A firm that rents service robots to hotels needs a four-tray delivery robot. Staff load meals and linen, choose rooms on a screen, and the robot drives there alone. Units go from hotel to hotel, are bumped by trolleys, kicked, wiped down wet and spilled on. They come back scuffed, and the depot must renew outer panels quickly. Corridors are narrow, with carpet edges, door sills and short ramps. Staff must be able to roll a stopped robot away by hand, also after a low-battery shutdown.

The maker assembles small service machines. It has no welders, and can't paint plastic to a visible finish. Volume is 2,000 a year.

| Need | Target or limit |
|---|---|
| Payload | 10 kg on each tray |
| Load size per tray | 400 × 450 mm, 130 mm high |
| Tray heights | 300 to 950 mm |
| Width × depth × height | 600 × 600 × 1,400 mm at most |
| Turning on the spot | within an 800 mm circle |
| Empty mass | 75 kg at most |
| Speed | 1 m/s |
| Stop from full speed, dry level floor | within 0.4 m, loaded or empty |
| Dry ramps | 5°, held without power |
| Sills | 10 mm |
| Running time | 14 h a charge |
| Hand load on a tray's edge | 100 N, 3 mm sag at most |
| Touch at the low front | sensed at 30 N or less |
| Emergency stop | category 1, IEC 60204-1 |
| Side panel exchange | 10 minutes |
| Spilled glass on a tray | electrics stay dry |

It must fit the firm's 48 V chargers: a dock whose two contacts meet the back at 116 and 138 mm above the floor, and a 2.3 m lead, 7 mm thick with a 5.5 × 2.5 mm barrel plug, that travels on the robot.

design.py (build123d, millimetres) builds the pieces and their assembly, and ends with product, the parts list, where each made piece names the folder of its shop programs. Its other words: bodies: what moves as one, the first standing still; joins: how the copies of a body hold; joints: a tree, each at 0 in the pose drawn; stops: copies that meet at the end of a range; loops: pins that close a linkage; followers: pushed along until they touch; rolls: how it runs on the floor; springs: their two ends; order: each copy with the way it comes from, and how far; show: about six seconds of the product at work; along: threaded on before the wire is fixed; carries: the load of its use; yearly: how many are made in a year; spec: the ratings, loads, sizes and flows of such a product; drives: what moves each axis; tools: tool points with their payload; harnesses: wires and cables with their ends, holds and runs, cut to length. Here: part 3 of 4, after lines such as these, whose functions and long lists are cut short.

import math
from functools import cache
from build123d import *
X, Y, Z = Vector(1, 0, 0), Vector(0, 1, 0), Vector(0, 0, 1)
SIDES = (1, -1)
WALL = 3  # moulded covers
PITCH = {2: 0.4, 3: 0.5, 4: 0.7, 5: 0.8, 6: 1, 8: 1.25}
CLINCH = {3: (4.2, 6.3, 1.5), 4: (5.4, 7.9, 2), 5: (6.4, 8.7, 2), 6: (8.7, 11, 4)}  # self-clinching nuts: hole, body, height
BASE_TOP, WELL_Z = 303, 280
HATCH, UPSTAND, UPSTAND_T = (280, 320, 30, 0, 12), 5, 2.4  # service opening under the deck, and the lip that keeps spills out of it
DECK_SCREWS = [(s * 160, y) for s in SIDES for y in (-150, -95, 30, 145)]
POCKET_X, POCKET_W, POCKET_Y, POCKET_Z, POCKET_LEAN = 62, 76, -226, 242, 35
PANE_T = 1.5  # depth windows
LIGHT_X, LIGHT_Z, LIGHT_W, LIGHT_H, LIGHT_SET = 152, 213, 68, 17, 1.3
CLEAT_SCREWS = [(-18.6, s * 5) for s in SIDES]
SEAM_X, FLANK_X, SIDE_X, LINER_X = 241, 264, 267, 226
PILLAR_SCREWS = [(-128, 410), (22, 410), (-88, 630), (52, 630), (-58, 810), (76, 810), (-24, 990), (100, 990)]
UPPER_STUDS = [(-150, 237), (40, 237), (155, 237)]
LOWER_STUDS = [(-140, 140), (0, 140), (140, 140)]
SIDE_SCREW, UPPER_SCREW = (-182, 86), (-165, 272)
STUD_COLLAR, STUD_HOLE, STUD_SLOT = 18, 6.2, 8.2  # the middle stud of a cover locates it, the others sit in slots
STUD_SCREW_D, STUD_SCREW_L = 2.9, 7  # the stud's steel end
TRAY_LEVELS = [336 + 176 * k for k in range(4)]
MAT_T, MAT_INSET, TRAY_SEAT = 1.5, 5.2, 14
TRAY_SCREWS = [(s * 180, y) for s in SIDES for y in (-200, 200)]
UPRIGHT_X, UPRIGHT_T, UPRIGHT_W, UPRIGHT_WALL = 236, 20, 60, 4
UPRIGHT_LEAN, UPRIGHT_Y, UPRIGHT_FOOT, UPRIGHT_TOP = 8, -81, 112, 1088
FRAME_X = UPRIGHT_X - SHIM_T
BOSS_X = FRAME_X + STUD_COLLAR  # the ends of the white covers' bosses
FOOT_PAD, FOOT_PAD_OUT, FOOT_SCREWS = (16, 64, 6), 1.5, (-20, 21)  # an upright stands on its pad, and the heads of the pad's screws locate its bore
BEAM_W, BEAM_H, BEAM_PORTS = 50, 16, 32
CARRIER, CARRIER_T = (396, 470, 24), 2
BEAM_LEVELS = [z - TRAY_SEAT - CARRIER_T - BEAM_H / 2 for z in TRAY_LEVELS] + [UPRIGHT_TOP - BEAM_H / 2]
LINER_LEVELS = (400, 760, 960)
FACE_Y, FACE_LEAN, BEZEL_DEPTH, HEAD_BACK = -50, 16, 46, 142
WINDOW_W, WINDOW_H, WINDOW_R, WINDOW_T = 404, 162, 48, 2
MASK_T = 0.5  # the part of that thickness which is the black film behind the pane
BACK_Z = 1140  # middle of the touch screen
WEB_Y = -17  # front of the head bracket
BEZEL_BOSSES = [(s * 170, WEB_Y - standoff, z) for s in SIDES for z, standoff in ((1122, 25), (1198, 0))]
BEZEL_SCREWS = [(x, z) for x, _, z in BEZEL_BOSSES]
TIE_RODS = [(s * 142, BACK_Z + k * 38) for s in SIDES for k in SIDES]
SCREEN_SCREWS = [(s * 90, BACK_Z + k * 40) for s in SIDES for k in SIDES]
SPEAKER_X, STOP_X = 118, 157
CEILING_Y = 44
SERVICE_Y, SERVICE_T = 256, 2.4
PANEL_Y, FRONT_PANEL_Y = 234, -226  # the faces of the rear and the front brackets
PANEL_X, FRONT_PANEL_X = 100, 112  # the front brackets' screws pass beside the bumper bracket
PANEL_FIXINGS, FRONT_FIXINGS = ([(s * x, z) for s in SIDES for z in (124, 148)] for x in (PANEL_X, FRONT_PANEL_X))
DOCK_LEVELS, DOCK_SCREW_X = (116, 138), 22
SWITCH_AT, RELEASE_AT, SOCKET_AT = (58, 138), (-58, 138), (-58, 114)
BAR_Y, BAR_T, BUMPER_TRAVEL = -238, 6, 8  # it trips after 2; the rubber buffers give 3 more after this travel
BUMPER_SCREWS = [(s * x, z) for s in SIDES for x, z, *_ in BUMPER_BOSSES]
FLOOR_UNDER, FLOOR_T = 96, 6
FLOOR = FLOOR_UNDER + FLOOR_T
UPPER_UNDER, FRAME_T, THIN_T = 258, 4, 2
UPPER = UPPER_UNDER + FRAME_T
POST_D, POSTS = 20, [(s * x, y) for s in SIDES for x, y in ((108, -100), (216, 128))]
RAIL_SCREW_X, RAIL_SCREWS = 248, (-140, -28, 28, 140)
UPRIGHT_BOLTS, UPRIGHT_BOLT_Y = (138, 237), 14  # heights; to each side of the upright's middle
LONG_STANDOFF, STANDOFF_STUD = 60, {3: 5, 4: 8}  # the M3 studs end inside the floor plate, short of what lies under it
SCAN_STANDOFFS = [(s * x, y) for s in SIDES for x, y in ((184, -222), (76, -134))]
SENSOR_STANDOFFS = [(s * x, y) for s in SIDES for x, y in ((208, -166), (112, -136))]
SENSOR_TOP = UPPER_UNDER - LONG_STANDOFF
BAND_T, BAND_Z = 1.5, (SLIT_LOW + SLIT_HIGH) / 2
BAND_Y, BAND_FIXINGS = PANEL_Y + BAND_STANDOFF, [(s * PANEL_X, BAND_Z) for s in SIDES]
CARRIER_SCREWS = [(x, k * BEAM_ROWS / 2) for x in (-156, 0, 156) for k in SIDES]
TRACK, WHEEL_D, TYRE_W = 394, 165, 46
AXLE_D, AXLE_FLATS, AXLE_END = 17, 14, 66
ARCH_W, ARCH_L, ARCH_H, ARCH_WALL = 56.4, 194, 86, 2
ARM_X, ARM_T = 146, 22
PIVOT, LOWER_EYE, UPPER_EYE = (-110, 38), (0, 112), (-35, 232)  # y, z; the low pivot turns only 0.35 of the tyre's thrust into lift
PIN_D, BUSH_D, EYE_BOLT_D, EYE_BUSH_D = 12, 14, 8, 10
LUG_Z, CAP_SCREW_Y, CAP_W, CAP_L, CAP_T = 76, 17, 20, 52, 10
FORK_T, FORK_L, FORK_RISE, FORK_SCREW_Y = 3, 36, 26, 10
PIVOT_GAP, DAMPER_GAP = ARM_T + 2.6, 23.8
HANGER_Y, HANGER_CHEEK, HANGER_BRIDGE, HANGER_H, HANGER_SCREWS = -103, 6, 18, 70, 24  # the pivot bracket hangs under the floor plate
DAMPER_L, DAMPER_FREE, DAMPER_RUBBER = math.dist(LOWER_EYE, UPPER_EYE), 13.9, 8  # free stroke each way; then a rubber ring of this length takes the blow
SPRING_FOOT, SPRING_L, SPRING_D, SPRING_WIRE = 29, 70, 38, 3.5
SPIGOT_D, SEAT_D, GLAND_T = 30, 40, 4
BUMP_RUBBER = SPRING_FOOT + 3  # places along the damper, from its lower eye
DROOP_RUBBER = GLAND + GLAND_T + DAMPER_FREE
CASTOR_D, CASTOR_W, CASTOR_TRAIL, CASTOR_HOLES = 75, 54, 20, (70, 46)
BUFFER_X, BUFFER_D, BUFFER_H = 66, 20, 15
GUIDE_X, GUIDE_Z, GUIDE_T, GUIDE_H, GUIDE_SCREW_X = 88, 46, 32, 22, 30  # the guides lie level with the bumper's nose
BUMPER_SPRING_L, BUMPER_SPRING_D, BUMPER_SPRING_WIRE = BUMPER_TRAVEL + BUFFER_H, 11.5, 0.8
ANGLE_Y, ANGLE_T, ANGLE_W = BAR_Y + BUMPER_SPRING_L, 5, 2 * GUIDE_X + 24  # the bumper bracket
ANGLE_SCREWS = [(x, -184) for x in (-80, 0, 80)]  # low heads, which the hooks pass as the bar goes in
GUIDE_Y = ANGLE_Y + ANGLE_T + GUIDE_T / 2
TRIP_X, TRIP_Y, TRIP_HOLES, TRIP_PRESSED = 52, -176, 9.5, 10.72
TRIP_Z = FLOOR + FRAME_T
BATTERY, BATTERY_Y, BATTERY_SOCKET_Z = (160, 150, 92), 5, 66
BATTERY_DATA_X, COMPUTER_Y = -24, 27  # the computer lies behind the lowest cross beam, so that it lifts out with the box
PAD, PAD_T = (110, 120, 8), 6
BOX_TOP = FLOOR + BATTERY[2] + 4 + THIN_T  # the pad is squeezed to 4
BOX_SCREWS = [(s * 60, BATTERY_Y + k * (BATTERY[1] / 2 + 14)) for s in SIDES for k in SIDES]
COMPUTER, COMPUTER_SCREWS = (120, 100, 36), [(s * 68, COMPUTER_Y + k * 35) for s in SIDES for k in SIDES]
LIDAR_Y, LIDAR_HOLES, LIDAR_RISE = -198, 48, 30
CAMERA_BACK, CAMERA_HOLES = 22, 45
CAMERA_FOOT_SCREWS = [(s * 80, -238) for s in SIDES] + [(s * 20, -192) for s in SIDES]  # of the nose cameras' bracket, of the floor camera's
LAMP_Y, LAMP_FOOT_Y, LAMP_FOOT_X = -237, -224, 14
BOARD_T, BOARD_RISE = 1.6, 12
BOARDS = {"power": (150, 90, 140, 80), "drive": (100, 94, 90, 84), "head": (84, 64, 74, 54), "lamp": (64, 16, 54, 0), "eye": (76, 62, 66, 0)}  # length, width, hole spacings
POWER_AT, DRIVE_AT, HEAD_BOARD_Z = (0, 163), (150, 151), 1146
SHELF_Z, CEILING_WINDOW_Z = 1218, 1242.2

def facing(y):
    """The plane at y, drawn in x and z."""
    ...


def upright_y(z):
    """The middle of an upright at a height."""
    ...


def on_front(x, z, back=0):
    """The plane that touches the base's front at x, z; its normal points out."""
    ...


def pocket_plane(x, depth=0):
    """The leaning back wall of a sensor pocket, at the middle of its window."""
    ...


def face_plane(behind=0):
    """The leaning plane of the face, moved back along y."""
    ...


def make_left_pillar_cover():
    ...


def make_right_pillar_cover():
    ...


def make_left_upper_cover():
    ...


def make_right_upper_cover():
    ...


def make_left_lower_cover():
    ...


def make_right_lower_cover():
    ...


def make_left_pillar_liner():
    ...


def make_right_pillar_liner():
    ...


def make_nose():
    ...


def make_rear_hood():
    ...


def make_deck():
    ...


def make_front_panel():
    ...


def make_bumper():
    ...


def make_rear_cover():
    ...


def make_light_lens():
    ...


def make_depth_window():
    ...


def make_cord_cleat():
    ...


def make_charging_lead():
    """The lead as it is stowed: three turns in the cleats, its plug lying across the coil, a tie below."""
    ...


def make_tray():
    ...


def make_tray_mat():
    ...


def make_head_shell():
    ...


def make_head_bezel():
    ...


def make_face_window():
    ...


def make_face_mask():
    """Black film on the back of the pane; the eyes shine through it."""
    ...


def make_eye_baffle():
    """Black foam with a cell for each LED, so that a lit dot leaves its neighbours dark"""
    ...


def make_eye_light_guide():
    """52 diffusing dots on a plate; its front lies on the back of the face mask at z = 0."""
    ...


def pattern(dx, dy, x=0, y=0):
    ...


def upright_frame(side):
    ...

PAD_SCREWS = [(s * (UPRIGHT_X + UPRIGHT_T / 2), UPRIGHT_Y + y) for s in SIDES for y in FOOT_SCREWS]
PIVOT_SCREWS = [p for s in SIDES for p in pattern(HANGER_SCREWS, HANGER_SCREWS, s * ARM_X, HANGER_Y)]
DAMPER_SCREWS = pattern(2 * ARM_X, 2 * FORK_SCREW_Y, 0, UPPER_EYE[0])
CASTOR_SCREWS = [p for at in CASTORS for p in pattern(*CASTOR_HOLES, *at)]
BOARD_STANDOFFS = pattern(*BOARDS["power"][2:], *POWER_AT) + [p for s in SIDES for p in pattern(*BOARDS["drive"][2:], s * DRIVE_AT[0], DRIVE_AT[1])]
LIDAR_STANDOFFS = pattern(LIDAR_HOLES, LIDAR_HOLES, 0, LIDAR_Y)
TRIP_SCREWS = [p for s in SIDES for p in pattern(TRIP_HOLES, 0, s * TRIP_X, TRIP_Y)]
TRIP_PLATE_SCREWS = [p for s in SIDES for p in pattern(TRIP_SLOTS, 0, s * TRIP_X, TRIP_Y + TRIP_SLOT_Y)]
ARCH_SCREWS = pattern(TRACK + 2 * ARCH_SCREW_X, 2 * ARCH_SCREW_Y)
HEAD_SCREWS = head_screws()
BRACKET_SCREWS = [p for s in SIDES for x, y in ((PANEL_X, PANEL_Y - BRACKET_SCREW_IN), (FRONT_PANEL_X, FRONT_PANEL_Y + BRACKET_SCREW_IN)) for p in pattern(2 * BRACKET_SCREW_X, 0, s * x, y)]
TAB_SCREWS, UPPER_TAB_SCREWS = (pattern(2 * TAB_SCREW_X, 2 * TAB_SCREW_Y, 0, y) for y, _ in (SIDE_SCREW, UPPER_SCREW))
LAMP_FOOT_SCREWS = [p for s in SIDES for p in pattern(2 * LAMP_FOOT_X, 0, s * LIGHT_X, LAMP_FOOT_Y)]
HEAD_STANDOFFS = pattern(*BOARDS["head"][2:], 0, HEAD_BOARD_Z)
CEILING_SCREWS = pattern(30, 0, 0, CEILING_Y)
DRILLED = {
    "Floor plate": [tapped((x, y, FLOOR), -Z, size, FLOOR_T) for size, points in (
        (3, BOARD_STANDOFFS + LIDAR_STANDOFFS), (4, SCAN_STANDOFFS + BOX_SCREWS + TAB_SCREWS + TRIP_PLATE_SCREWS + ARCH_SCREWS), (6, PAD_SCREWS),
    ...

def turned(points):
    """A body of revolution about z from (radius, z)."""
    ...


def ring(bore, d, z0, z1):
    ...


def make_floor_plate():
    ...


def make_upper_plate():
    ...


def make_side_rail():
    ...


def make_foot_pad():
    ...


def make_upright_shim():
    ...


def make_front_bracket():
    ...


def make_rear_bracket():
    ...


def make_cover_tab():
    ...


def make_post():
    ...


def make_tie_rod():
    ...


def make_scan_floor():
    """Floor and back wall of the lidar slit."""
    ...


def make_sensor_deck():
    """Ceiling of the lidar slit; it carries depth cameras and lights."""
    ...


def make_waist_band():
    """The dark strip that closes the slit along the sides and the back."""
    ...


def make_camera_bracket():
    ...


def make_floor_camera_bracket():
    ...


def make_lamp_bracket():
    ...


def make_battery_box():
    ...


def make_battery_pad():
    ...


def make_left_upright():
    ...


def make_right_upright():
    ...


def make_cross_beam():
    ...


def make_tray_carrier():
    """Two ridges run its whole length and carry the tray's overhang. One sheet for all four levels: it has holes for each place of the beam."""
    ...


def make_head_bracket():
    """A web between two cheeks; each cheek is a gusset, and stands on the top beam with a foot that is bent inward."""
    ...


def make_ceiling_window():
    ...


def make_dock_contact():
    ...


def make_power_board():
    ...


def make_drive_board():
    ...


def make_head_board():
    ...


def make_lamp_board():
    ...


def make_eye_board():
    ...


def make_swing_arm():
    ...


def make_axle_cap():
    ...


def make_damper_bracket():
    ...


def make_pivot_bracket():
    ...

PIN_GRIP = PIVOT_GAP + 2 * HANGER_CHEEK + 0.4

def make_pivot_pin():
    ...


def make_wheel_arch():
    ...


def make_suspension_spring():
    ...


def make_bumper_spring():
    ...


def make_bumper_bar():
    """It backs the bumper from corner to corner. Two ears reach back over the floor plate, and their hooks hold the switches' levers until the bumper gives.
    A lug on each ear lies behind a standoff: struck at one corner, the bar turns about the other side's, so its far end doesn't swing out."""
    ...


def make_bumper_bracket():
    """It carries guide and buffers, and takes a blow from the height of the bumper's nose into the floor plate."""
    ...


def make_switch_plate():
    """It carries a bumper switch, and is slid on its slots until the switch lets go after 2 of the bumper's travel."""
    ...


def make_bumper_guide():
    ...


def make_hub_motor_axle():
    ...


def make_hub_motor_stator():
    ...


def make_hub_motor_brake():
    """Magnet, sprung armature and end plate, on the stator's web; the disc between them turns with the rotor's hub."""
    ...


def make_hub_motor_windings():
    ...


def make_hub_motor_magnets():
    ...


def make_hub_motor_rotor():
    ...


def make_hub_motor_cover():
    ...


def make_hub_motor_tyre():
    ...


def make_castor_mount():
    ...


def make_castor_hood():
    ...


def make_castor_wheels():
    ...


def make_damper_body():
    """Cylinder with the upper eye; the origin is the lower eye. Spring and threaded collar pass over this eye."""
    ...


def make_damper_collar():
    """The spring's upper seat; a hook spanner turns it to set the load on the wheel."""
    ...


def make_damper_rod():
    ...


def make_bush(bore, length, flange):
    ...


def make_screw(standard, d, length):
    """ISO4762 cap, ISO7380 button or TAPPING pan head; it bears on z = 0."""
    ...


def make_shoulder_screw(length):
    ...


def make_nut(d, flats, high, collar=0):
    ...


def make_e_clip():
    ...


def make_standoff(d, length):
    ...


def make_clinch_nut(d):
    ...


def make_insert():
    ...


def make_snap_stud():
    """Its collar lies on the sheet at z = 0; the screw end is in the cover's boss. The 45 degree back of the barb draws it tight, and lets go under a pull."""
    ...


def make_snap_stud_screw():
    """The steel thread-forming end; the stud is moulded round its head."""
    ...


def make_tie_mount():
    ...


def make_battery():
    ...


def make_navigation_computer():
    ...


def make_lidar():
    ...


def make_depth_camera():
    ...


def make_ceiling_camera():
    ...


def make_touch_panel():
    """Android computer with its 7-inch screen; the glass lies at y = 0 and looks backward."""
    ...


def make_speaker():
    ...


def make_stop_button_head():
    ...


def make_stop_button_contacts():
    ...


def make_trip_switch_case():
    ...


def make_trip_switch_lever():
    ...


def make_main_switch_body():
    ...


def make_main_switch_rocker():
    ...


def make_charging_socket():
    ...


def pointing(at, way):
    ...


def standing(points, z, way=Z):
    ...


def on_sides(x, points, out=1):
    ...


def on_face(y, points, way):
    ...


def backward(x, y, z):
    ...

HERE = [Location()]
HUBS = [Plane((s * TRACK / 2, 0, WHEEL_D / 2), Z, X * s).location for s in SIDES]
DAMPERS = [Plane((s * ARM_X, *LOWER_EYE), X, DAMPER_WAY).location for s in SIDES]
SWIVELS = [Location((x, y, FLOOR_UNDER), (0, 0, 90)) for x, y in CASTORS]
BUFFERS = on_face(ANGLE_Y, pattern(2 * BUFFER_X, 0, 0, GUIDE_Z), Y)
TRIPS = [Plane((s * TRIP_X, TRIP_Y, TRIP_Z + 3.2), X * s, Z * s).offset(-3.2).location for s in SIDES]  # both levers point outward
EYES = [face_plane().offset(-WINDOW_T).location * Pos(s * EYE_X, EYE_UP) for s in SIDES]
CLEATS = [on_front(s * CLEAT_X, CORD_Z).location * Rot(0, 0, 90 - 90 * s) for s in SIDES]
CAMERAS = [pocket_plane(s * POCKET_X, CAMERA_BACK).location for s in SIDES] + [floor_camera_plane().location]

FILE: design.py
LAMPS = [facing(LAMP_Y).location * Pos(s * LIGHT_X, LIGHT_Z) for s in SIDES]
STOP = backward(STOP_X, HEAD_BACK, BACK_Z)
SWITCH, RELEASE, SOCKET = (backward(x, SERVICE_Y, z) for x, z in (SWITCH_AT, RELEASE_AT, SOCKET_AT))
STUDS = {"upper": on_sides(FRAME_X, UPPER_STUDS), "lower": on_sides(FRAME_X, LOWER_STUDS), "front": on_face(FRONT_PANEL_Y, FRONT_FIXINGS, -Y)}
GUIDES = [(s * GUIDE_X, GUIDE_Z) for s in SIDES]
EYE_OUTER, PIVOT_OUTER, CAP_Z = DAMPER_GAP / 2 + FORK_T, PIVOT_GAP / 2 + HANGER_CHEEK, (WHEEL_D - AXLE_FLATS) / 2
CARRIER_TOPS = [z - TRAY_SEAT for z in TRAY_LEVELS]
PILLAR_WAY, PILLAR_BACK = (way.rotate(Axis.X, -UPRIGHT_LEAN) for way in (Z, Y))
TIE_PITCH, PILLAR_TIES = 148, 6
HANDS = dict(zip(("left", "right"), SIDES))
MOUNTS = {  # self-adhesive tie mounts: on which copy, foot, the way up, the way the bundle runs
    **{f"{hand} motor": ("Battery box-1", (s * (BATTERY[0] / 2 + 2.5), 64, 169), X * s, Y) for hand, s in HANDS.items()},
    **{f"box {end}": ("Battery box-1", (-BATTERY[0] / 2 - 2.5, y, 186), -X, -Y) for end, y in (("rear", 40), ("front", -52))},
    "lidar": ("Battery box-1", (0, BATTERY_Y - BATTERY[1] / 2 - 2.5, 178), -Y, Z),
    "floor": ("Floor plate-1", (-13, -156, FLOOR), Z, -Y),
    "deck right": ("Sensor deck-1", (-84, -140, SENSOR_TOP), Z, -Y),
    "deck middle": ("Sensor deck-1", (-20, -168, SENSOR_TOP), Z, X),
    "deck left": ("Sensor deck-1", (100, -168, SENSOR_TOP), Z, X),
    **{f"{hand} riser": ("Upper plate-1", (s * 160, 70, UPPER_UNDER), -Z, X * s) for hand, s in HANDS.items()},
    **{f"{hand} pillar {k + 1}": (f"{hand.title()} upright-1", upright_frame(s).from_local_coords((0, UPRIGHT_W / 2, 170 + k * TIE_PITCH)), PILLAR_BACK, PILLAR_WAY)
       for hand, s in HANDS.items() for k in range(PILLAR_TIES)},
}
RAIL_BOLTS, PLATE_BOLTS = (pattern(2 * UPRIGHT_BOLT_Y, 0, upright_y(z), z) for z in UPRIGHT_BOLTS)

# A piece's name, or a use of it: its places, or (piece, places). Copies are numbered in this order.
PLACES = {
    **dict.fromkeys(["Floor plate", "Upper plate", "Scan floor", "Sensor deck", "Waist band", "Camera bracket", "Floor camera bracket", "Bumper bracket", "Battery box", "Head bracket",
                     "Left pillar cover", "Right pillar cover", "Left upper cover", "Right upper cover", "Left lower cover", "Right lower cover", "Left pillar liner",
                     "Right pillar liner", "Nose", "Rear hood", "Front panel", "Bumper", "Rear cover", "Charging lead", "Head shell", "Head bezel"], HERE),
    "Left upright": [upright_frame(1).location],
    "Right upright": [upright_frame(-1).location],
    "Side rail": [Rot(0, 0, turn) * Pos(FRAME_X, 0, FLOOR) for turn in (0, 180)],
    "Foot pad": [Plane((s * (UPRIGHT_X + UPRIGHT_T / 2 + FOOT_PAD_OUT), UPRIGHT_Y, UPRIGHT_FOOT - FOOT_PAD[2] / 2), X * s, Z * s).location for s in SIDES],
    "Upright shim": [Plane((s * FRAME_X, upright_y(z), z), Y, X * s).location for s in SIDES for z in UPRIGHT_BOLTS],
    "Front bracket": [Location((s * FRONT_PANEL_X, FRONT_PANEL_Y, FLOOR), (0, 0, 180)) for s in SIDES],
    "Rear bracket": [Pos(s * PANEL_X, PANEL_Y, FLOOR) for s in SIDES],
    "Cover tab": [Location((s * SEAM_X, SIDE_SCREW[0], FLOOR_UNDER), (0, 0, 90 - 90 * s)) for s in SIDES],
    "upper tab": ("Cover tab", [Plane((s * SEAM_X, UPPER_SCREW[0], UPPER), X * s, -Z).location for s in SIDES]),
    "Post": standing(POSTS, FLOOR),
    "Wheel arch": [Location((s * TRACK / 2, 0, FLOOR), (0, 0, 90 - 90 * s)) for s in SIDES],
    **dict.fromkeys(["Castor mount", "Castor hood"], SWIVELS),
    "Castor wheels": [at * pointing((CASTOR_TRAIL, 0, CASTOR_D / 2 - FLOOR_UNDER), Y) for at in SWIVELS],
    **dict.fromkeys([f"Hub motor {part}" for part in ("axle", "stator", "windings", "encoder", "brake", "rotor", "magnets", "cover", "tyre", "encoder ring", "brake disc")], HUBS),
    **dict.fromkeys(["Hub bearing inner ring", "Hub bearing outer ring"], [at * Pos(0, 0, z) for at in HUBS for z in (10, -22)]),
    "Swing arm": [Pos(s * ARM_X, 0, 0) for s in SIDES],
    "Axle cap": [Pos(s * ARM_X, 0, CAP_Z) for s in SIDES],
    "Pivot bracket": [Pos(s * ARM_X, HANGER_Y, FLOOR_UNDER) for s in SIDES],
    "Damper bracket": [Location((s * ARM_X, UPPER_EYE[0], UPPER_UNDER), (180, 0, 0)) for s in SIDES],
    "Pivot bush": [pointing((s * ARM_X + k * ARM_T / 2, *PIVOT), X * k) for s in SIDES for k in SIDES],
    "Pivot pin": on_sides(ARM_X + PIVOT_OUTER, [PIVOT], -1),

    "E-clip": [Plane((s * (ARM_X + PIVOT_OUTER - PIN_GRIP - 0.02), *PIVOT), Z, -X * s).location for s in SIDES],
    **dict.fromkeys(["Damper body", "Damper rod"], DAMPERS),
    "Damper rubber": [at * Pos(0, 0, z) for at in DAMPERS for z in (BUMP_RUBBER, DROOP_RUBBER)],
    "Damper collar": [at * Pos(0, 0, SPRING_FOOT + SPRING_L) for at in DAMPERS],
    "Suspension spring": [at * Pos(0, 0, SPRING_FOOT) for at in DAMPERS],
    "eye bushes": ("Small bush", [pointing((s * ARM_X + k * ARM_T / 2, *LOWER_EYE), X * k) for s in SIDES for k in SIDES]),
    "Eye bolt": on_sides(ARM_X - EYE_OUTER, [LOWER_EYE, UPPER_EYE]),
    "Lock nut": on_sides(ARM_X - EYE_OUTER, [LOWER_EYE, UPPER_EYE], -1),
    **dict.fromkeys(["Buffer stud", "Buffer"], BUFFERS),
    "Bumper bar": [Pos(0, BAR_Y, 0)],
    "Bumper guide": [Pos(0, GUIDE_Y, GUIDE_Z)],
    "Guide bolt": on_face(BAR_Y, GUIDES, Y),
    "Guide nut": on_face(BAR_Y - BAR_T, GUIDES, -Y),
    "Bumper spring": on_face(BAR_Y, GUIDES, Y),
    "Switch plate": [Pos(s * TRIP_X, TRIP_Y, FLOOR) for s in SIDES],
    **dict.fromkeys(["Bumper switch", "Bumper switch lever"], TRIPS),
    "Battery": [Pos(0, BATTERY_Y, FLOOR)],
    "Battery pad": [Pos(0, BATTERY_Y, BOX_TOP - THIN_T - PAD_T)],
    "Navigation computer": [Pos(0, COMPUTER_Y, BOX_TOP)],
    "Lidar": [Pos(0, LIDAR_Y, FLOOR + LIDAR_RISE)],
    "Depth camera": CAMERAS[:2],
    "floor camera": ("Depth camera", CAMERAS[2:]),
    "Depth window": [pocket_plane(s * POCKET_X, WALL + PANE_T).location * Pos(0, -1) for s in SIDES],
    "Power board": [Pos(*POWER_AT, FLOOR + BOARD_RISE)],
    "Drive board": [Pos(s * DRIVE_AT[0], DRIVE_AT[1], FLOOR + BOARD_RISE) for s in SIDES],
    "Lamp bracket": [Pos(s * LIGHT_X, LAMP_Y, SENSOR_TOP) for s in SIDES],
    "Lamp board": LAMPS,
    "Light lens": [on_front(s * LIGHT_X, LIGHT_Z, LIGHT_SET).location for s in SIDES],
    "Deck": [Pos(0, 0, WELL_Z)],
    "Cord cleat": CLEATS,
    "Dock contact": [backward(0, SERVICE_Y, z) for z in DOCK_LEVELS],
    **dict.fromkeys(["Main switch", "Main switch rocker"], [SWITCH]),
    **dict.fromkeys(["Brake release switch", "Brake release switch rocker"], [RELEASE]),
    "Charging socket": [SOCKET],
    "Charging socket nut": [SOCKET * Pos(0, 0, -SERVICE_T) * Rot(180, 0, 0)],
    "Cross beam": [Pos(0, upright_y(z), z) for z in BEAM_LEVELS],
    "Tray carrier": [Pos(0, 0, z) for z in CARRIER_TOPS],
    "Tray": [Pos(0, 0, z) for z in TRAY_LEVELS],
    "Tray mat": [Pos(0, 0, z - MAT_T) for z in TRAY_LEVELS],
    "Face window": [face_plane().offset(MASK_T - WINDOW_T).location],
    "Face mask": [face_plane().offset(-WINDOW_T).location],
    "Eye baffle": [at * Pos(0, 0, -7) for at in EYES],
    "Eye light guide": EYES,
    "Eye board": [at * Pos(0, 0, -7 - BOARD_T) for at in EYES],
    "Head board": [backward(0, WEB_Y + THIN_T + BOARD_RISE, HEAD_BOARD_Z)],
    "Tie rod": on_face(WEB_Y + THIN_T, TIE_RODS, Y),
    "Ceiling camera": [Pos(0, CEILING_Y, SHELF_Z)],
    "Ceiling window": [Pos(0, CEILING_Y, CEILING_WINDOW_Z)],
    "Touch panel": [Pos(0, HEAD_BACK - WALL, BACK_Z)],
    "Speaker": [backward(s * SPEAKER_X, HEAD_BACK - WALL, BACK_Z) for s in SIDES],
    **dict.fromkeys(["Emergency stop button", "Emergency stop button head", "Emergency stop button contacts"], [STOP]),
    "Emergency stop button nut": [STOP * Pos(0, 0, -WALL) * Rot(180, 0, 0)],
    "Tie mount": [Plane(at, Vector(along).cross(Vector(up)), up).location for _, at, up, along in MOUNTS.values()],
    **{f"{tier} studs": ("Snap stud", places) for tier, places in STUDS.items()},
    **{f"{tier} stud screws": ("Snap stud screw", places) for tier, places in STUDS.items()},
    "carrier nuts": ("Clinch nut M4", [at for z in CARRIER_TOPS for at in standing(TRAY_SCREWS, z - CARRIER_T, -Z)]),
    "bezel inserts": ("Insert", [pointing(at, Y) for at in BEZEL_BOSSES]),
    "rail nuts": ("Clinch nut M6", on_sides(FRAME_X - FRAME_T, RAIL_BOLTS, -1)),
    "plate nuts": ("Clinch nut M6", on_sides(FRAME_X - FRAME_T, PLATE_BOLTS, -1)),
    "damper nuts": ("Clinch nut M5", standing(DAMPER_SCREWS, UPPER_UNDER - FORK_T, -Z)),
    "tab nuts": ("Clinch nut M4", on_sides(SEAM_X - THIN_T, [SIDE_SCREW], -1)),
    "upper tab nuts": ("Clinch nut M4", on_sides(SEAM_X - THIN_T, [UPPER_SCREW], -1)),
    "head nuts": ("Clinch nut M4", standing(HEAD_SCREWS, UPRIGHT_TOP + THIN_T)),
    "head board nuts": ("Clinch nut M3", on_face(WEB_Y, HEAD_STANDOFFS, -Y) + standing(CEILING_SCREWS, SHELF_Z - THIN_T, -Z)),
    "foot nuts": ("Clinch nut M3", standing(CAMERA_FOOT_SCREWS + LAMP_FOOT_SCREWS, SENSOR_TOP - THIN_T, -Z)),
    "lamp nuts": ("Clinch nut M3", [at * pointing((s * BOARDS["lamp"][2] / 2, 0, -THIN_T), -Z) for at in LAMPS for s in SIDES]),
    "box nuts": ("Clinch nut M3", standing(COMPUTER_SCREWS, BOX_TOP - THIN_T, -Z)),
    "bezel standoffs": ("Standoff M4x25", [pointing(at, Y) for at in BEZEL_BOSSES if at[1] < WEB_Y]),
    "board standoffs": ("Standoff M3x12", standing(BOARD_STANDOFFS, FLOOR)),
    "head standoffs": ("Standoff M3x12", on_face(WEB_Y + THIN_T, HEAD_STANDOFFS, Y)),
    "dock posts": ("Standoff M3x12", on_face(SERVICE_Y, [(0, z) for z in DOCK_LEVELS], -Y)),  # the ring terminals are clamped on brass alone
    "lidar standoffs": ("Standoff M3x30", standing(LIDAR_STANDOFFS, FLOOR)),
    "deck standoffs": ("Standoff M4x15", standing(DECK_SCREWS, UPPER)),
    "band standoffs": ("Standoff M4x15", on_face(PANEL_Y, BAND_FIXINGS, Y)),
    "scan standoffs": ("Standoff M4x60", standing(SCAN_STANDOFFS, FLOOR)),
    "sensor standoffs": ("Standoff M4x60", standing(SENSOR_STANDOFFS, UPPER_UNDER, -Z)),
    "switch screws": ("Cap screw M2x10", standing(TRIP_SCREWS, TRIP_Z + 6.4)),
    "head screws": ("Cap screw M4x20, thread lock", standing(HEAD_SCREWS, UPRIGHT_TOP - BEAM_H, -Z)),
    "rail screws": ("Cap screw M5x10, thread lock", standing([(s * RAIL_SCREW_X, y) for s in SIDES for y in RAIL_SCREWS], FLOOR + FRAME_T)),
    "bracket screws": ("Cap screw M5x10, thread lock", standing(BRACKET_SCREWS, FLOOR + FRAME_T)),
    "castor screws": ("Button screw M5x8, thread lock", standing(CASTOR_SCREWS, FLOOR_UNDER - 2, -Z)),
    "pivot screws": ("Cap screw M5x16, thread lock", standing(PIVOT_SCREWS, FLOOR)),
    "angle screws": ("Button screw M6x12, thread lock", standing(ANGLE_SCREWS, FLOOR)),
    "pad screws": ("Cap screw M6x16, thread lock", standing(PAD_SCREWS, UPRIGHT_FOOT)),
    "damper screws": ("Cap screw M5x10, thread lock", standing(DAMPER_SCREWS, UPPER)),
    "guide screws": ("Cap screw M5x20", on_face(ANGLE_Y, pattern(2 * GUIDE_SCREW_X, 0, 0, GUIDE_Z), -Y)),
    "beam screws": ("Cap screw M5x16, thread lock", on_sides(UPRIGHT_X + UPRIGHT_WALL, [(upright_y(z) + k * BEAM_PORTS / 2, z) for z in BEAM_LEVELS for k in SIDES])),
    "upright bolts": ("Cap screw M6x14, thread lock", on_sides(UPRIGHT_X + UPRIGHT_WALL, RAIL_BOLTS + PLATE_BOLTS)),
    "lower post screws": ("Cap screw M6x16, thread lock", standing(POSTS, FLOOR_UNDER, -Z)),
    "upper post screws": ("Cap screw M6x16, thread lock", standing(POSTS, UPPER)),
    "cap screws": ("Cap screw M6x20, thread lock", standing(pattern(2 * ARM_X, 2 * CAP_SCREW_Y), CAP_Z - CAP_T, -Z)),
    "board screws": ("Button screw M3x6", standing(BOARD_STANDOFFS, FLOOR + BOARD_RISE + BOARD_T) + standing(LIDAR_STANDOFFS, FLOOR + LIDAR_RISE + 2) + standing(COMPUTER_SCREWS, BOX_TOP + 2)),
    **{use: ("Button screw M3x6", [at * pointing((s * CAMERA_HOLES / 2, 0, -THIN_T), -Z) for at in cameras for s in SIDES])
       for use, cameras in (("camera screws", CAMERAS[:2]), ("floor camera screws", CAMERAS[2:]))},
    "foot screws": ("Button screw M3x6", standing(CAMERA_FOOT_SCREWS[:2] + LAMP_FOOT_SCREWS, SENSOR_TOP + THIN_T)),
    "low foot screws": ("Button screw M3x6", standing(CAMERA_FOOT_SCREWS[2:], SENSOR_TOP + THIN_T)),
    "lamp screws": ("Button screw M3x6", [at * Pos(s * BOARDS["lamp"][2] / 2, 0, BOARD_T) for at in LAMPS for s in SIDES]),
    "head board screws": ("Button screw M3x6", on_face(WEB_Y + THIN_T + BOARD_RISE + BOARD_T, HEAD_STANDOFFS, Y) + standing(CEILING_SCREWS, SHELF_Z + 2)),
    "terminal screws": ("Button screw M3x6", on_face(SERVICE_Y - BOARD_RISE, [(0, z) for z in DOCK_LEVELS], -Y)),
    "dock screws": ("Button screw M3x8", on_face(SERVICE_Y - SERVICE_T, [(s * DOCK_SCREW_X, z) for s in SIDES for z in DOCK_LEVELS], -Y)),
    "tab screws": ("Button screw M4x8", standing(TAB_SCREWS, FLOOR_UNDER - THIN_T, -Z)),
    "upper tab screws": ("Button screw M4x8", standing(UPPER_TAB_SCREWS, UPPER + THIN_T)),
    "arch screws": ("Button screw M4x8", standing(ARCH_SCREWS, FLOOR + ARCH_WALL)),
    "switch plate screws": ("Button screw M4x8", standing(TRIP_PLATE_SCREWS, TRIP_Z)),
    "box screws": ("Button screw M4x8", standing(BOX_SCREWS, FLOOR + THIN_T)),
    "scan screws": ("Button screw M4x8", standing(SCAN_STANDOFFS, FLOOR + LONG_STANDOFF + THIN_T)),
    "sensor screws": ("Button screw M4x8", standing(SENSOR_STANDOFFS, SENSOR_TOP - THIN_T, -Z)),
    "liner screws": ("Button screw M4x8", on_sides(UPRIGHT_X - WALL, [(upright_y(z), z) for z in LINER_LEVELS], -1)),
    "band screws": ("Button screw M4x8", on_sides(UPRIGHT_X + UPRIGHT_T + BAND_T, [(upright_y(BAND_Z) + k * UPRIGHT_BOLT_Y, BAND_Z) for k in SIDES])),
    "side screws": ("Button screw M4x8", on_sides(SEAM_X + WALL, [SIDE_SCREW, UPPER_SCREW])),
    "rear screws": ("Button screw M4x8", on_face(PANEL_Y + WALL, PANEL_FIXINGS, Y)),
    "front tie screws": ("Button screw M4x8", on_face(WEB_Y, TIE_RODS, -Y)),
    "rear tie screws": ("Button screw M4x12", on_face(HEAD_BACK, TIE_RODS, Y)),
    "deck screws": ("Button screw M4x16", standing(DECK_SCREWS, WELL_Z + UPSTAND + WALL)),
    "carrier screws": ("Button screw M4x10, thread lock", [Pos(x, upright_y(z) + y, top) for z, top in zip(BEAM_LEVELS, CARRIER_TOPS) for x, y in CARRIER_SCREWS]),
    "cleat screws": ("Tapping screw 2.9x9.5", [at * pointing((x, y, -WALL), -Z) for at in CLEATS for x, y in CLEAT_SCREWS]),
    "screen screws": ("Tapping screw 2.9x9.5", on_face(HEAD_BACK - WALL - 11, SCREEN_SCREWS, -Y)),
    "eye screws": ("Tapping screw 2.2x6.5", [at * pointing((s * BOARDS["eye"][2] / 2, 0, -7 - BOARD_T), -Z) for at in EYES for s in SIDES]),
    "tray screws": ("Button screw M4x8", [at for z in CARRIER_TOPS for at in standing(TRAY_SCREWS, z + WALL)]),
    "pillar screws": ("Tapping screw 2.9x9.5", on_sides(BOSS_X - WALL, PILLAR_SCREWS, -1)),
    "bumper screws": ("Tapping screw 4.2x16", on_face(BAR_Y, BUMPER_SCREWS, Y)),
    "bezel screws": ("Button screw M4x8", on_face(WEB_Y + THIN_T, BEZEL_SCREWS, Y)),
    "rear band screws": ("Button screw M4x8", on_face(BAND_Y + BAND_T, BAND_FIXINGS, Y)),
}
COPIES, WHERE = {}, {}  # use: its copies' names; copy: its place
for use, entry in PLACES.items():
    piece, places = entry if isinstance(entry, tuple) else (use, entry)
    first = sum(copy.rpartition("-")[0] == piece for copy in WHERE) + 1
    COPIES[use] = [f"{piece}-{first + k}" for k in range(len(places))]
    WHERE.update(zip(COPIES[use], places))


def placed(piece, shape):
    return [at * shape for copy, at in WHERE.items() if copy.rpartition("-")[0] == piece]


def copies(*uses, share=(0, 1)):
    """The copies of these uses; share (k, n) takes the k-th of n equal lots of each: one side, one castor, one tray."""
    k, n = share
    return [copy for use in uses for copy in COPIES[use][k * len(COPIES[use]) // n:(k + 1) * len(COPIES[use]) // n]]


if __name__ == "__main__":
    assembly = Compound(children=[
        *placed("Floor plate", make_floor_plate()),  # Floor plate
        *placed("Upper plate", make_upper_plate()),  # Upper plate
        *placed("Scan floor", make_scan_floor()),  # Scan floor
        *placed("Sensor deck", make_sensor_deck()),  # Sensor deck
        *placed("Waist band", make_waist_band()),  # Waist band
        *placed("Camera bracket", make_camera_bracket()),  # Camera bracket
        *placed("Floor camera bracket", make_floor_camera_bracket()),  # Floor camera bracket
        *placed("Battery box", make_battery_box()),  # Battery box
        *placed("Head bracket", make_head_bracket()),  # Head bracket
        *placed("Left pillar cover", make_left_pillar_cover()),  # Left pillar cover
        *placed("Right pillar cover", make_right_pillar_cover()),  # Right pillar cover
        *placed("Left upper cover", make_left_upper_cover()),  # Left upper cover
        *placed("Right upper cover", make_right_upper_cover()),  # Right upper cover
        *placed("Left lower cover", make_left_lower_cover()),  # Left lower cover
        *placed("Right lower cover", make_right_lower_cover()),  # Right lower cover
        *placed("Left pillar liner", make_left_pillar_liner()),  # Left pillar liner
        *placed("Right pillar liner", make_right_pillar_liner()),  # Right pillar liner
        *placed("Nose", make_nose()),  # Nose
        *placed("Rear hood", make_rear_hood()),  # Rear hood
        *placed("Front panel", make_front_panel()),  # Front panel
        *placed("Bumper", make_bumper()),  # Bumper
        *placed("Rear cover", make_rear_cover()),  # Rear cover
        *placed("Charging lead", make_charging_lead()),  # Charging lead
        *placed("Head shell", make_head_shell()),  # Head shell
        *placed("Head bezel", make_head_bezel()),  # Head bezel
        *placed("Left upright", make_left_upright()),  # Left upright
        *placed("Right upright", make_right_upright()),  # Right upright
        *placed("Side rail", make_side_rail()),  # Side rail
        *placed("Foot pad", make_foot_pad()),  # Foot pad
        *placed("Upright shim", make_upright_shim()),  # Upright shim
        *placed("Front bracket", make_front_bracket()),  # Front bracket
        *placed("Rear bracket", make_rear_bracket()),  # Rear bracket
        *placed("Cover tab", make_cover_tab()),  # Cover tab
        *placed("Post", make_post()),  # Post
        *placed("Castor mount", make_castor_mount()),  # Castor mount
        *placed("Castor hood", make_castor_hood()),  # Castor hood
        *placed("Castor wheels", make_castor_wheels()),  # Castor wheels
        *placed("Hub motor axle", make_hub_motor_axle()),  # Hub motor axle
        *placed("Hub motor stator", make_hub_motor_stator()),  # Hub motor stator
        *placed("Hub motor windings", make_hub_motor_windings()),  # Hub motor windings
        *placed("Hub motor encoder", ring(22, 56, -11, -8)),  # Hub motor encoder
        *placed("Hub motor brake", make_hub_motor_brake()),  # Hub motor brake
        *placed("Hub motor brake disc", ring(44, 64, 12.1, 14.9)),  # Hub motor brake disc
        *placed("Hub motor rotor", make_hub_motor_rotor()),  # Hub motor rotor
        *placed("Hub motor magnets", make_hub_motor_magnets()),  # Hub motor magnets
        *placed("Hub motor cover", make_hub_motor_cover()),  # Hub motor cover
        *placed("Hub motor tyre", make_hub_motor_tyre()),  # Hub motor tyre
        *placed("Hub motor encoder ring", ring(44, 52, -18, -12)),  # Hub motor encoder ring
        *placed("Hub bearing inner ring", ring(AXLE_D, 22.8, 0, 10)),  # Hub bearing inner ring
        *placed("Hub bearing outer ring", ring(22.9, 35, 0, 10)),  # Hub bearing outer ring
        *placed("Wheel arch", make_wheel_arch()),  # Wheel arch
        *placed("Swing arm", make_swing_arm()),  # Swing arm
        *placed("Axle cap", make_axle_cap()),  # Axle cap
        *placed("Pivot bracket", make_pivot_bracket()),  # Pivot bracket
        *placed("Damper bracket", make_damper_bracket()),  # Damper bracket
        *placed("Pivot bush", make_bush(PIN_D, 9, 20)),  # Pivot bush
        *placed("Pivot pin", make_pivot_pin()),  # Pivot pin
        *placed("E-clip", make_e_clip()),  # E-clip
        *placed("Damper body", make_damper_body()),  # Damper body
        *placed("Damper rod", make_damper_rod()),  # Damper rod
        *placed("Damper rubber", ring(8, 17, 0, DAMPER_RUBBER)),  # Damper rubber
        *placed("Damper collar", make_damper_collar()),  # Damper collar
        *placed("Suspension spring", make_suspension_spring()),  # Suspension spring
        *placed("Small bush", make_bush(EYE_BOLT_D, 10, 15)),  # Small bush
        *placed("Eye bolt", make_shoulder_screw(30)),  # Eye bolt
        *placed("Lock nut", make_nut(6, 10, 5.2, 1.8)),  # Lock nut
        *placed("Buffer stud", turned([(0, -2), (BUFFER_D / 2, -2), (BUFFER_D / 2, 0), (3, 0), (3, 10), (0, 10)])),  # Buffer stud
        *placed("Buffer", turned([(0, -BUFFER_H), (8.5, -BUFFER_H), (BUFFER_D / 2, -2), (0, -2)])),  # Buffer
        *placed("Bumper bracket", make_bumper_bracket()),  # Bumper bracket
        *placed("Bumper bar", make_bumper_bar()),  # Bumper bar
        *placed("Bumper guide", make_bumper_guide()),  # Bumper guide
        *placed("Guide bolt", make_shoulder_screw(BUMPER_SPRING_L + ANGLE_T + GUIDE_T)),  # Guide bolt
        *placed("Guide nut", make_nut(6, 10, 3)),  # Guide nut
        *placed("Bumper spring", make_bumper_spring()),  # Bumper spring
        *placed("Switch plate", make_switch_plate()),  # Switch plate
        *placed("Bumper switch", make_trip_switch_case()),  # Bumper switch
        *placed("Bumper switch lever", make_trip_switch_lever()),  # Bumper switch lever
        *placed("Battery", make_battery()),  # Battery
        *placed("Battery pad", make_battery_pad()),  # Battery pad
        *placed("Navigation computer", make_navigation_computer()),  # Navigation computer
        *placed("Lidar", make_lidar()),  # Lidar
        *placed("Depth camera", make_depth_camera()),  # Depth camera
        *placed("Depth window", make_depth_window()),  # Depth window
        *placed("Power board", make_power_board()),  # Power board
        *placed("Drive board", make_drive_board()),  # Drive board
        *placed("Lamp bracket", make_lamp_bracket()),  # Lamp bracket
        *placed("Lamp board", make_lamp_board()),  # Lamp board
        *placed("Light lens", make_light_lens()),  # Light lens
        *placed("Deck", make_deck()),  # Deck
        *placed("Cord cleat", make_cord_cleat()),  # Cord cleat
        *placed("Dock contact", make_dock_contact()),  # Dock contact
        *placed("Main switch", make_main_switch_body()),  # Main switch
        *placed("Main switch rocker", make_main_switch_rocker()),  # Main switch rocker
        *placed("Brake release switch", make_main_switch_body()),  # Brake release switch
        *placed("Brake release switch rocker", make_main_switch_rocker()),  # Brake release switch rocker
        *placed("Charging socket", make_charging_socket()),  # Charging socket
        *placed("Charging socket nut", make_nut(12, 14, 4.3)),  # Charging socket nut
        *placed("Cross beam", make_cross_beam()),  # Cross beam
        *placed("Tray carrier", make_tray_carrier()),  # Tray carrier
        *placed("Tray", make_tray()),  # Tray
        *placed("Tray mat", make_tray_mat()),  # Tray mat
        *placed("Face window", make_face_window()),  # Face window
        *placed("Face mask", make_face_mask()),  # Face mask
        *placed("Eye baffle", make_eye_baffle()),  # Eye baffle
        *placed("Eye light guide", make_eye_light_guide()),  # Eye light guide
        *placed("Eye board", make_eye_board()),  # Eye board
        *placed("Head board", make_head_board()),  # Head board
        *placed("Tie rod", make_tie_rod()),  # Tie rod
        *placed("Ceiling camera", make_ceiling_camera()),  # Ceiling camera
        *placed("Ceiling window", make_ceiling_window()),  # Ceiling window
        *placed("Touch panel", make_touch_panel()),  # Touch panel
        *placed("Speaker", make_speaker()),  # Speaker
        *placed("Emergency stop button", turned([(0, -9.5), (8, -9.5), (8, 0), (10, 0), (10, 5), (6.7, 5), (6.7, 0.2), (0, 0.2)])),  # Emergency stop button
        *placed("Emergency stop button head", make_stop_button_head()),  # Emergency stop button head
        *placed("Emergency stop button contacts", make_stop_button_contacts()),  # Emergency stop button contacts
        *placed("Emergency stop button nut", ring(16, 20, 0, 4)),  # Emergency stop button nut
        *placed("Tie mount", make_tie_mount()),  # Tie mount
        *placed("Snap stud", make_snap_stud()),  # Snap stud
        *placed("Snap stud screw", make_snap_stud_screw()),  # Snap stud screw
        *placed("Insert", make_insert()),  # Insert
        *placed("Clinch nut M6", make_clinch_nut(6)),  # Clinch nut M6
        *placed("Clinch nut M5", make_clinch_nut(5)),  # Clinch nut M5
        *placed("Clinch nut M4", make_clinch_nut(4)),  # Clinch nut M4
        *placed("Clinch nut M3", make_clinch_nut(3)),  # Clinch nut M3
        *placed("Standoff M4x25", make_standoff(4, 25)),  # Standoff M4x25
        *placed("Standoff M3x12", make_standoff(3, 12)),  # Standoff M3x12
        *placed("Standoff M3x30", make_standoff(3, 30)),  # Standoff M3x30
        *placed("Standoff M4x15", make_standoff(4, 15)),  # Standoff M4x15
        *placed("Standoff M4x60", make_standoff(4, 60)),  # Standoff M4x60
        *placed("Cap screw M2x10", make_screw("ISO4762", 2, 10)),  # Cap screw M2x10
        *placed("Cap screw M4x20, thread lock", make_screw("ISO4762", 4, 20)),  # Cap screw M4x20, thread lock
        *placed("Cap screw M5x10, thread lock", make_screw("ISO4762", 5, 10)),  # Cap screw M5x10, thread lock
        *placed("Button screw M5x8, thread lock", make_screw("ISO7380", 5, 8)),  # Button screw M5x8, thread lock
        *placed("Button screw M6x12, thread lock", make_screw("ISO7380", 6, 12)),  # Button screw M6x12, thread lock
        *placed("Cap screw M5x20", make_screw("ISO4762", 5, 20)),  # Cap screw M5x20
        *placed("Cap screw M5x16, thread lock", make_screw("ISO4762", 5, 16)),  # Cap screw M5x16, thread lock
        *placed("Cap screw M6x14, thread lock", make_screw("ISO4762", 6, 14)),  # Cap screw M6x14, thread lock
        *placed("Cap screw M6x16, thread lock", make_screw("ISO4762", 6, 16)),  # Cap screw M6x16, thread lock
        *placed("Cap screw M6x20, thread lock", make_screw("ISO4762", 6, 20)),  # Cap screw M6x20, thread lock
        *placed("Button screw M3x6", make_screw("ISO7380", 3, 6)),  # Button screw M3x6
        *placed("Button screw M3x8", make_screw("ISO7380", 3, 8)),  # Button screw M3x8
        *placed("Button screw M4x8", make_screw("ISO7380", 4, 8)),  # Button screw M4x8
        *placed("Button screw M4x12", make_screw("ISO7380", 4, 12)),  # Button screw M4x12
        *placed("Button screw M4x16", make_screw("ISO7380", 4, 16)),  # Button screw M4x16
        *placed("Tapping screw 2.9x9.5", make_screw("TAPPING", 2.9, 9.5)),  # Tapping screw 2.9x9.5
        *placed("Tapping screw 2.2x6.5", make_screw("TAPPING", 2.2, 6.5)),  # Tapping screw 2.2x6.5
        *placed("Button screw M4x10, thread lock", make_screw("ISO7380", 4, 10)),  # Button screw M4x10, thread lock
        *placed("Tapping screw 4.2x16", make_screw("TAPPING", 4.2, 16)),  # Tapping screw 4.2x16
    ])


# ---------------------------------------------------------------- pieces


def made(names, material, finish, **more):
    def threads(name):
        return [thread(False, h["tap"], h["at"], h["at"] + h["way"] * h["thread"]) for h in DRILLED.get(name, []) if "tap" in h]
    return {name: {"folder": name.lower().replace(" ", "_"), "material": material, "finish": finish, **({"threads": threads(name)} if threads(name) else {}), **more} for name in names.split(", ")}


def thread(male, d, start, end, pitch=None):
    start, end = ([0, 0, p] if isinstance(p, (int, float)) else list(p) for p in (start, end))
    return {"male": male, "d": d, "pitch": pitch or PITCH[d], "from": start, "to": end}


def bought(what, material, finish, grams, *threads, **more):
    return {"bought": what, "material": material, "finish": finish, "grams": grams, **({"threads": list(threads)} if threads else {}), **more}


HUB_MOTOR = "hub servo motor 165 mm, 48 V 200 W, 6.5 N m rated, 15 N m peak, direct drive, with spring-applied holding brake 5 N m (coil 48 V 10 W), magnetic encoder, three Hall sensors and two 6003 bearings"
CASTOR = "robot castor with twin non-marking wheels 75 mm, 20 mm trail and ball-race swivel, 84 x 60 mm plate, 75 kg"
DAMPER = "oil damper with threaded spring collar and rubber end stops, 125 mm between eyes, 28 mm free stroke"
STOP_BUTTON = "emergency stop mushroom switch for a 16 mm hole, latching, turn to release, two NC contacts"
TRIP_SWITCH = "lever microswitch, 20 mm case, 34 mm lever, changeover 5 A, solder tags"
ROCKER = "snap-in power switch with round rocker, 20 mm, 6 A"
YELLOW_ROCKER = "snap-in power switch with yellow round rocker, 20 mm, 6 A"

STUD = "removable nylon snap stud 18 mm, moulded on a hardened steel 2.9 x 7 thread-forming screw, 45 degree return face, 25 N pull-out, for a 6.2 hole in 4 mm sheet"
BUFFER = "rubber bump stop D20 x 15 on an M6 stud"
JACK = "DC charging socket, panel 5.5 x 2.5, M12, 60 V 3 A"
WHITE, DARK, BLACK = "#ece8e8 plastic", "#37343a plastic", "#242329 plastic"
PIECES = {
    **made("Left pillar cover, Right pillar cover, Left upper cover, Right upper cover, Left lower cover, Right lower cover", "ABS", WHITE),
    **made("Nose, Rear hood, Front panel, Rear cover, Cord cleat, Head bezel", "ABS", DARK),
    **made("Left pillar liner, Right pillar liner, Deck, Wheel arch", "ABS", BLACK),
    **made("Head shell", "ABS", "#48464d plastic"),
    **made("Bumper, Tray", "PC-ABS", DARK),
    **made("Tray mat", "silicone", "#3b3a42 rubber"),
    **made("Light lens", "PC", "#c878c4 plastic"),
    **made("Eye light guide", "PC", "#38d4ee plastic"),
    **made("Depth window", "acrylic", "#060608 plastic"),  # black; it lets infrared through
    **made("Face window", "acrylic", "#9aa0a6 clear"),  # smoked grey
    **made("Ceiling window", "acrylic", "clear"),
    **made("Face mask", "PET", "#060608 plastic"),
    **made("Floor plate, Upper plate, Side rail, Front bracket, Rear bracket, Foot pad, Damper bracket, Bumper bracket, Switch plate", "mild steel S235", "zinc steel"),
    **made("Bumper bar", "structural steel S355", "zinc steel"),
    **made("Axle cap", "steel C45", "zinc steel"),
    **made("Cover tab, Upright shim, Camera bracket, Floor camera bracket, Lamp bracket, Battery box, Head bracket", "steel DC01", "zinc steel"),
    **made("Scan floor, Sensor deck, Waist band", "steel DC01", "black paint"),
    **made("Post", "free-cutting steel 11SMnPb30", "zinc steel"),
    **made("Pivot pin", "stainless steel 303", "stainless steel"),
    **made("Swing arm, Tie rod", "aluminium 6061-T6", "aluminium"),
    **made("Bumper guide", "acetal (POM)", "black plastic"),
    **made("Left upright, Right upright, Pivot bracket", "aluminium 6063-T6", "aluminium"),
    **made("Cross beam", "aluminium 6063-T6", "black anodised aluminium"),
    **made("Tray carrier", "aluminium 5052-H32", "black anodised aluminium"),
    **made("Dock contact", "brass C360", "nickel"),
    **made("Suspension spring, Bumper spring", "spring steel", "blackened steel"),
    **made("Battery pad, Eye baffle", "foam", "black rubber"),
    **made("Power board, Drive board, Head board, Lamp board, Eye board", "FR4", "green"),
    "Hub motor axle": bought(HUB_MOTOR, "steel", "steel", 140),
    "Hub motor stator": bought(HUB_MOTOR, "electrical steel", "steel", 900),
    "Hub motor windings": bought(HUB_MOTOR, "copper", "copper", 400),
    "Hub motor encoder": bought(HUB_MOTOR, "FR4", "green plastic", 10),
    "Hub motor encoder ring": bought(HUB_MOTOR, "ferrite", "black plastic", 15),
    "Hub motor brake": bought(HUB_MOTOR, "steel", "zinc steel", 420),
    "Hub motor brake disc": bought(HUB_MOTOR, "phenolic friction lining", "dark grey plastic", 9),
    "Hub motor rotor": bought(HUB_MOTOR, "aluminium", "black paint", 360),
    "Hub motor magnets": bought(HUB_MOTOR, "steel", "nickel", 450),
    "Hub motor cover": bought(HUB_MOTOR, "aluminium", "black paint", 160),
    "Hub motor tyre": bought(HUB_MOTOR, "rubber", "black rubber", 400),
    "Hub bearing inner ring": bought(HUB_MOTOR, "steel", "steel", 13),
    "Hub bearing outer ring": bought(HUB_MOTOR, "steel", "steel", 26),
    "Castor mount": bought(CASTOR, "zinc steel", "zinc steel", 138),
    "Castor hood": bought(CASTOR, "pa6", "black plastic", 62),
    "Castor wheels": bought(CASTOR, "pa6", "dark grey plastic", 100),
    "Damper body": bought(DAMPER, "aluminium", "black paint", 70, thread(True, SPIGOT_D, SPRING_FOOT + SPRING_L - 11, SPRING_FOOT + SPRING_L + 8, 1.5)),
    "Damper collar": bought(DAMPER, "aluminium", "aluminium", 11, thread(False, SPIGOT_D, 0, 6, 1.5)),
    "Damper rubber": bought(DAMPER, "rubber NBR", "black rubber", 1.7),
    "Damper rod": bought(DAMPER, "steel", "chrome", 90),
    "Pivot bush": bought("flanged plain bush 12 x 14 x 9, flange 20, plastic", "filled pa6 with solid lubricant", "dark grey plastic", 0.8),
    "Small bush": bought("flanged plain bush 8 x 10 x 10, flange 15, plastic", "filled pa6 with solid lubricant", "dark grey plastic", 0.6),
    "Eye bolt": bought("shoulder screw 8 x 30, M6, ISO 7379, 12.9", "alloy steel 12.9", "blackened steel", 19, thread(True, 6, -2.6, -11)),
    "Guide bolt": bought("shoulder screw 8 x 60, M6, ISO 7379, 12.9", "alloy steel 12.9", "blackened steel", 31, thread(True, 6, -2.6, -11)),
    "Lock nut": {"bought": "ISO7040 M6"},
    "Guide nut": {"bought": "ISO4035 M6"},
    **{f"Clinch nut M{d}": {"bought": f"CLINCH M{d}"} for d in CLINCH},
    "Insert": {"bought": "INSERT M4x8"},
    "E-clip": {"bought": "DIN6799 9"},
    "Buffer stud": bought(BUFFER, "zinc steel", "zinc steel", 7, thread(True, 6, 0, 10)),
    "Buffer": bought(BUFFER, "rubber", "black rubber", 4.2),
    "Bumper switch": bought(TRIP_SWITCH, "pbt", "black plastic", 1.6),
    "Bumper switch lever": bought(TRIP_SWITCH, "stainless steel 301", "stainless steel", 0.15),
    "Battery": bought("lithium battery pack 48 V 18 Ah, 864 Wh, 160 x 150 x 92 mm, of 52 cells 21700, with protection board (BMS) that reports charge, current and temperature by CAN, thermistor and XT60 socket", "ABS", "#1f8fc0 plastic", 4600),
    "Navigation computer": bought("fanless Linux computer 12 V 10 W with inertial unit, CAN, USB and Ethernet", "aluminium", "aluminium", 520),
    "Lidar": bought("lidar scanner, time of flight, 25 m, 5 V 2 W", "PC", "black plastic", 170),
    "Depth camera": bought("stereo depth camera, USB-C, 5 V 2 W", "aluminium", "black paint", 40, *(thread(False, 3, (x, 0, 0), (x, 0, 6)) for x, _ in pattern(CAMERA_HOLES, 0))),
    "Ceiling camera": bought("infrared label camera module, 120 degrees, USB, 5 V 1 W", "PC", "black plastic", 18),
    "Touch panel": bought("Android panel computer with 7-inch 1024 x 600 touch screen and Wi-Fi, 12 V 6 W", "ABS", "black plastic", 380),
    "Speaker": bought("flat voice speaker D36 with adhesive rim, 8 ohm 2 W", "zinc steel", "black plastic", 9),
    "Emergency stop button": bought(STOP_BUTTON, "pa6", "yellow plastic", 5, thread(True, 16, -9.5, -0.5, 1)),
    "Emergency stop button head": bought(STOP_BUTTON, "pa6", "red plastic", 6),
    "Emergency stop button nut": bought(STOP_BUTTON, "pa6", "grey plastic", 1.5, thread(False, 16, 0, 4, 1)),
    "Emergency stop button contacts": bought(STOP_BUTTON, "pa6", "grey plastic", 5),
    "Main switch": bought(ROCKER, "pa6", "black plastic", 4.1),
    "Main switch rocker": bought(ROCKER, "pc", "black plastic", 1.6),
    "Brake release switch": bought(YELLOW_ROCKER, "pa6", "black plastic", 4.1),
    "Brake release switch rocker": bought(YELLOW_ROCKER, "pc", "yellow plastic", 1.6),
    "Charging socket": bought(JACK, "pa6", "black plastic", 2.6, thread(True, 12, -14, 0, 1)),
    "Charging socket nut": bought(JACK, "brass", "nickel", 2.1, thread(False, 12, 0, 4.3, 1)),
    "Charging lead": bought("rubber lead 2.3 m with barrel plug, stowed in a coil with its tie", "rubber", "black rubber", 170),
    "Snap stud": bought(STUD, "pa6", "white plastic", 1.8),
    "Snap stud screw": bought(STUD, "hardened steel", "zinc steel", 1, thread(True, STUD_SCREW_D, STUD_COLLAR, STUD_COLLAR + STUD_SCREW_L, -1.3)),
    "Tie mount": bought("self-adhesive cable tie mount 19 x 19", "pa6", "white plastic", 0.7),
    **{f"Standoff M{d}x{length}": bought(f"male-female hexagon standoff M{d} x {length} + {STANDOFF_STUD[d]}, {flats} across flats, brass", "brass", "brass", grams,
                                         thread(True, d, 0, -STANDOFF_STUD[d]), thread(False, d, length, length - 2 * d))
       for d, length, flats, grams in ((3, 12, 5.5, 2.7), (3, 30, 5.5, 6.7), (4, 15, 7, 5.4), (4, 25, 7, 9), (4, 60, 7, 21.6))},
    **{piece: {"bought": f"{standard} {piece.split()[2].rstrip(',')}", "finish": "blackened steel"}
       for kind, standard in (("Cap screw", "ISO4762"), ("Button screw", "ISO7380"), ("Tapping screw", "TAPPING"))
       for piece in (copy.rpartition("-")[0] for copy in WHERE) if piece.startswith(kind)},
}

# ---------------------------------------------------------------- what moves

BODIES = {"chassis": ["Floor plate-1"], "bumper": copies("Bumper", "Bumper bar", "Guide bolt", "Guide nut", "bumper screws"), "stop button": ["Emergency stop button head-1"], "rocker": ["Main switch rocker-1"],
          "release rocker": ["Brake release switch rocker-1"]}
JOINTS = [
    {"name": "bumper", "type": "slide", "on": "chassis", "moves": "bumper", "at": [GUIDE_X, GUIDE_Y, GUIDE_Z], "axis": Y, "range": [0, BUMPER_TRAVEL]},  # it also rocks 2 degrees about z
    {"name": "stop button", "type": "slide", "on": "chassis", "moves": "stop button", "at": STOP.position, "axis": -Y, "range": [0, 4],
     "holds_by": ["Emergency stop button-1", "Emergency stop button head-1"]},  # its head is also turned to let go
    {"name": "main switch", "type": "hinge", "on": "chassis", "moves": "rocker", "at": SWITCH.position, "axis": X, "range": [0, 20], "holds_by": ["Main switch-1", "Main switch rocker-1"]},
    {"name": "brake release", "type": "hinge", "on": "chassis", "moves": "release rocker", "at": RELEASE.position, "axis": X, "range": [0, 20],
     "holds_by": ["Brake release switch-1", "Brake release switch rocker-1"]},
]
STOPS = [{"joint": "bumper", "at": 0, "between": ["Guide bolt-1", "Bumper guide-1"]}, {"joint": "bumper", "at": BUMPER_TRAVEL, "between": ["Bumper bar-1", "Buffer-1"]}]
JOINS = [["Battery pad-1", "Battery box-1", "glue"], ["Face window-1", "Face mask-1", "glue"], ["Face mask-1", "Head bezel-1", "glue"],
         ["Ceiling window-1", "Head shell-1", "glue"], ["Main switch-1", "Rear cover-1", "snap"], ["Brake release switch-1", "Rear cover-1", "snap"]]
for use, sheet in {"rail nuts": "Side rail", "plate nuts": "Upper plate", "damper nuts": "Damper bracket", "tab nuts": "Cover tab", "upper tab nuts": "upper tab", "head nuts": "Head bracket",
                   "head board nuts": "Head bracket", "foot nuts": "Sensor deck", "lamp nuts": "Lamp bracket", "box nuts": "Battery box", "carrier nuts": "Tray carrier"}.items():
    JOINS += [[nut, copy, "press"] for k, copy in enumerate(COPIES[sheet]) for nut in copies(use, share=(k, len(COPIES[sheet])))]
JOINS += [[f"Tray mat-{n}", f"Tray-{n}", "rests"] for n in range(1, 5)]
JOINS += [[mount, holder, "glue"] for mount, (holder, *_) in zip(COPIES["Tie mount"], MOUNTS.values())]
# The inserts are melted in, and hold by their knurl
JOINS += [[insert, "Head bezel-1", "press"] for insert in COPIES["bezel inserts"]]
LOOPS, SPRINGS, FOLLOWERS, DRIVES, WHEELS = [], [], [], [], []
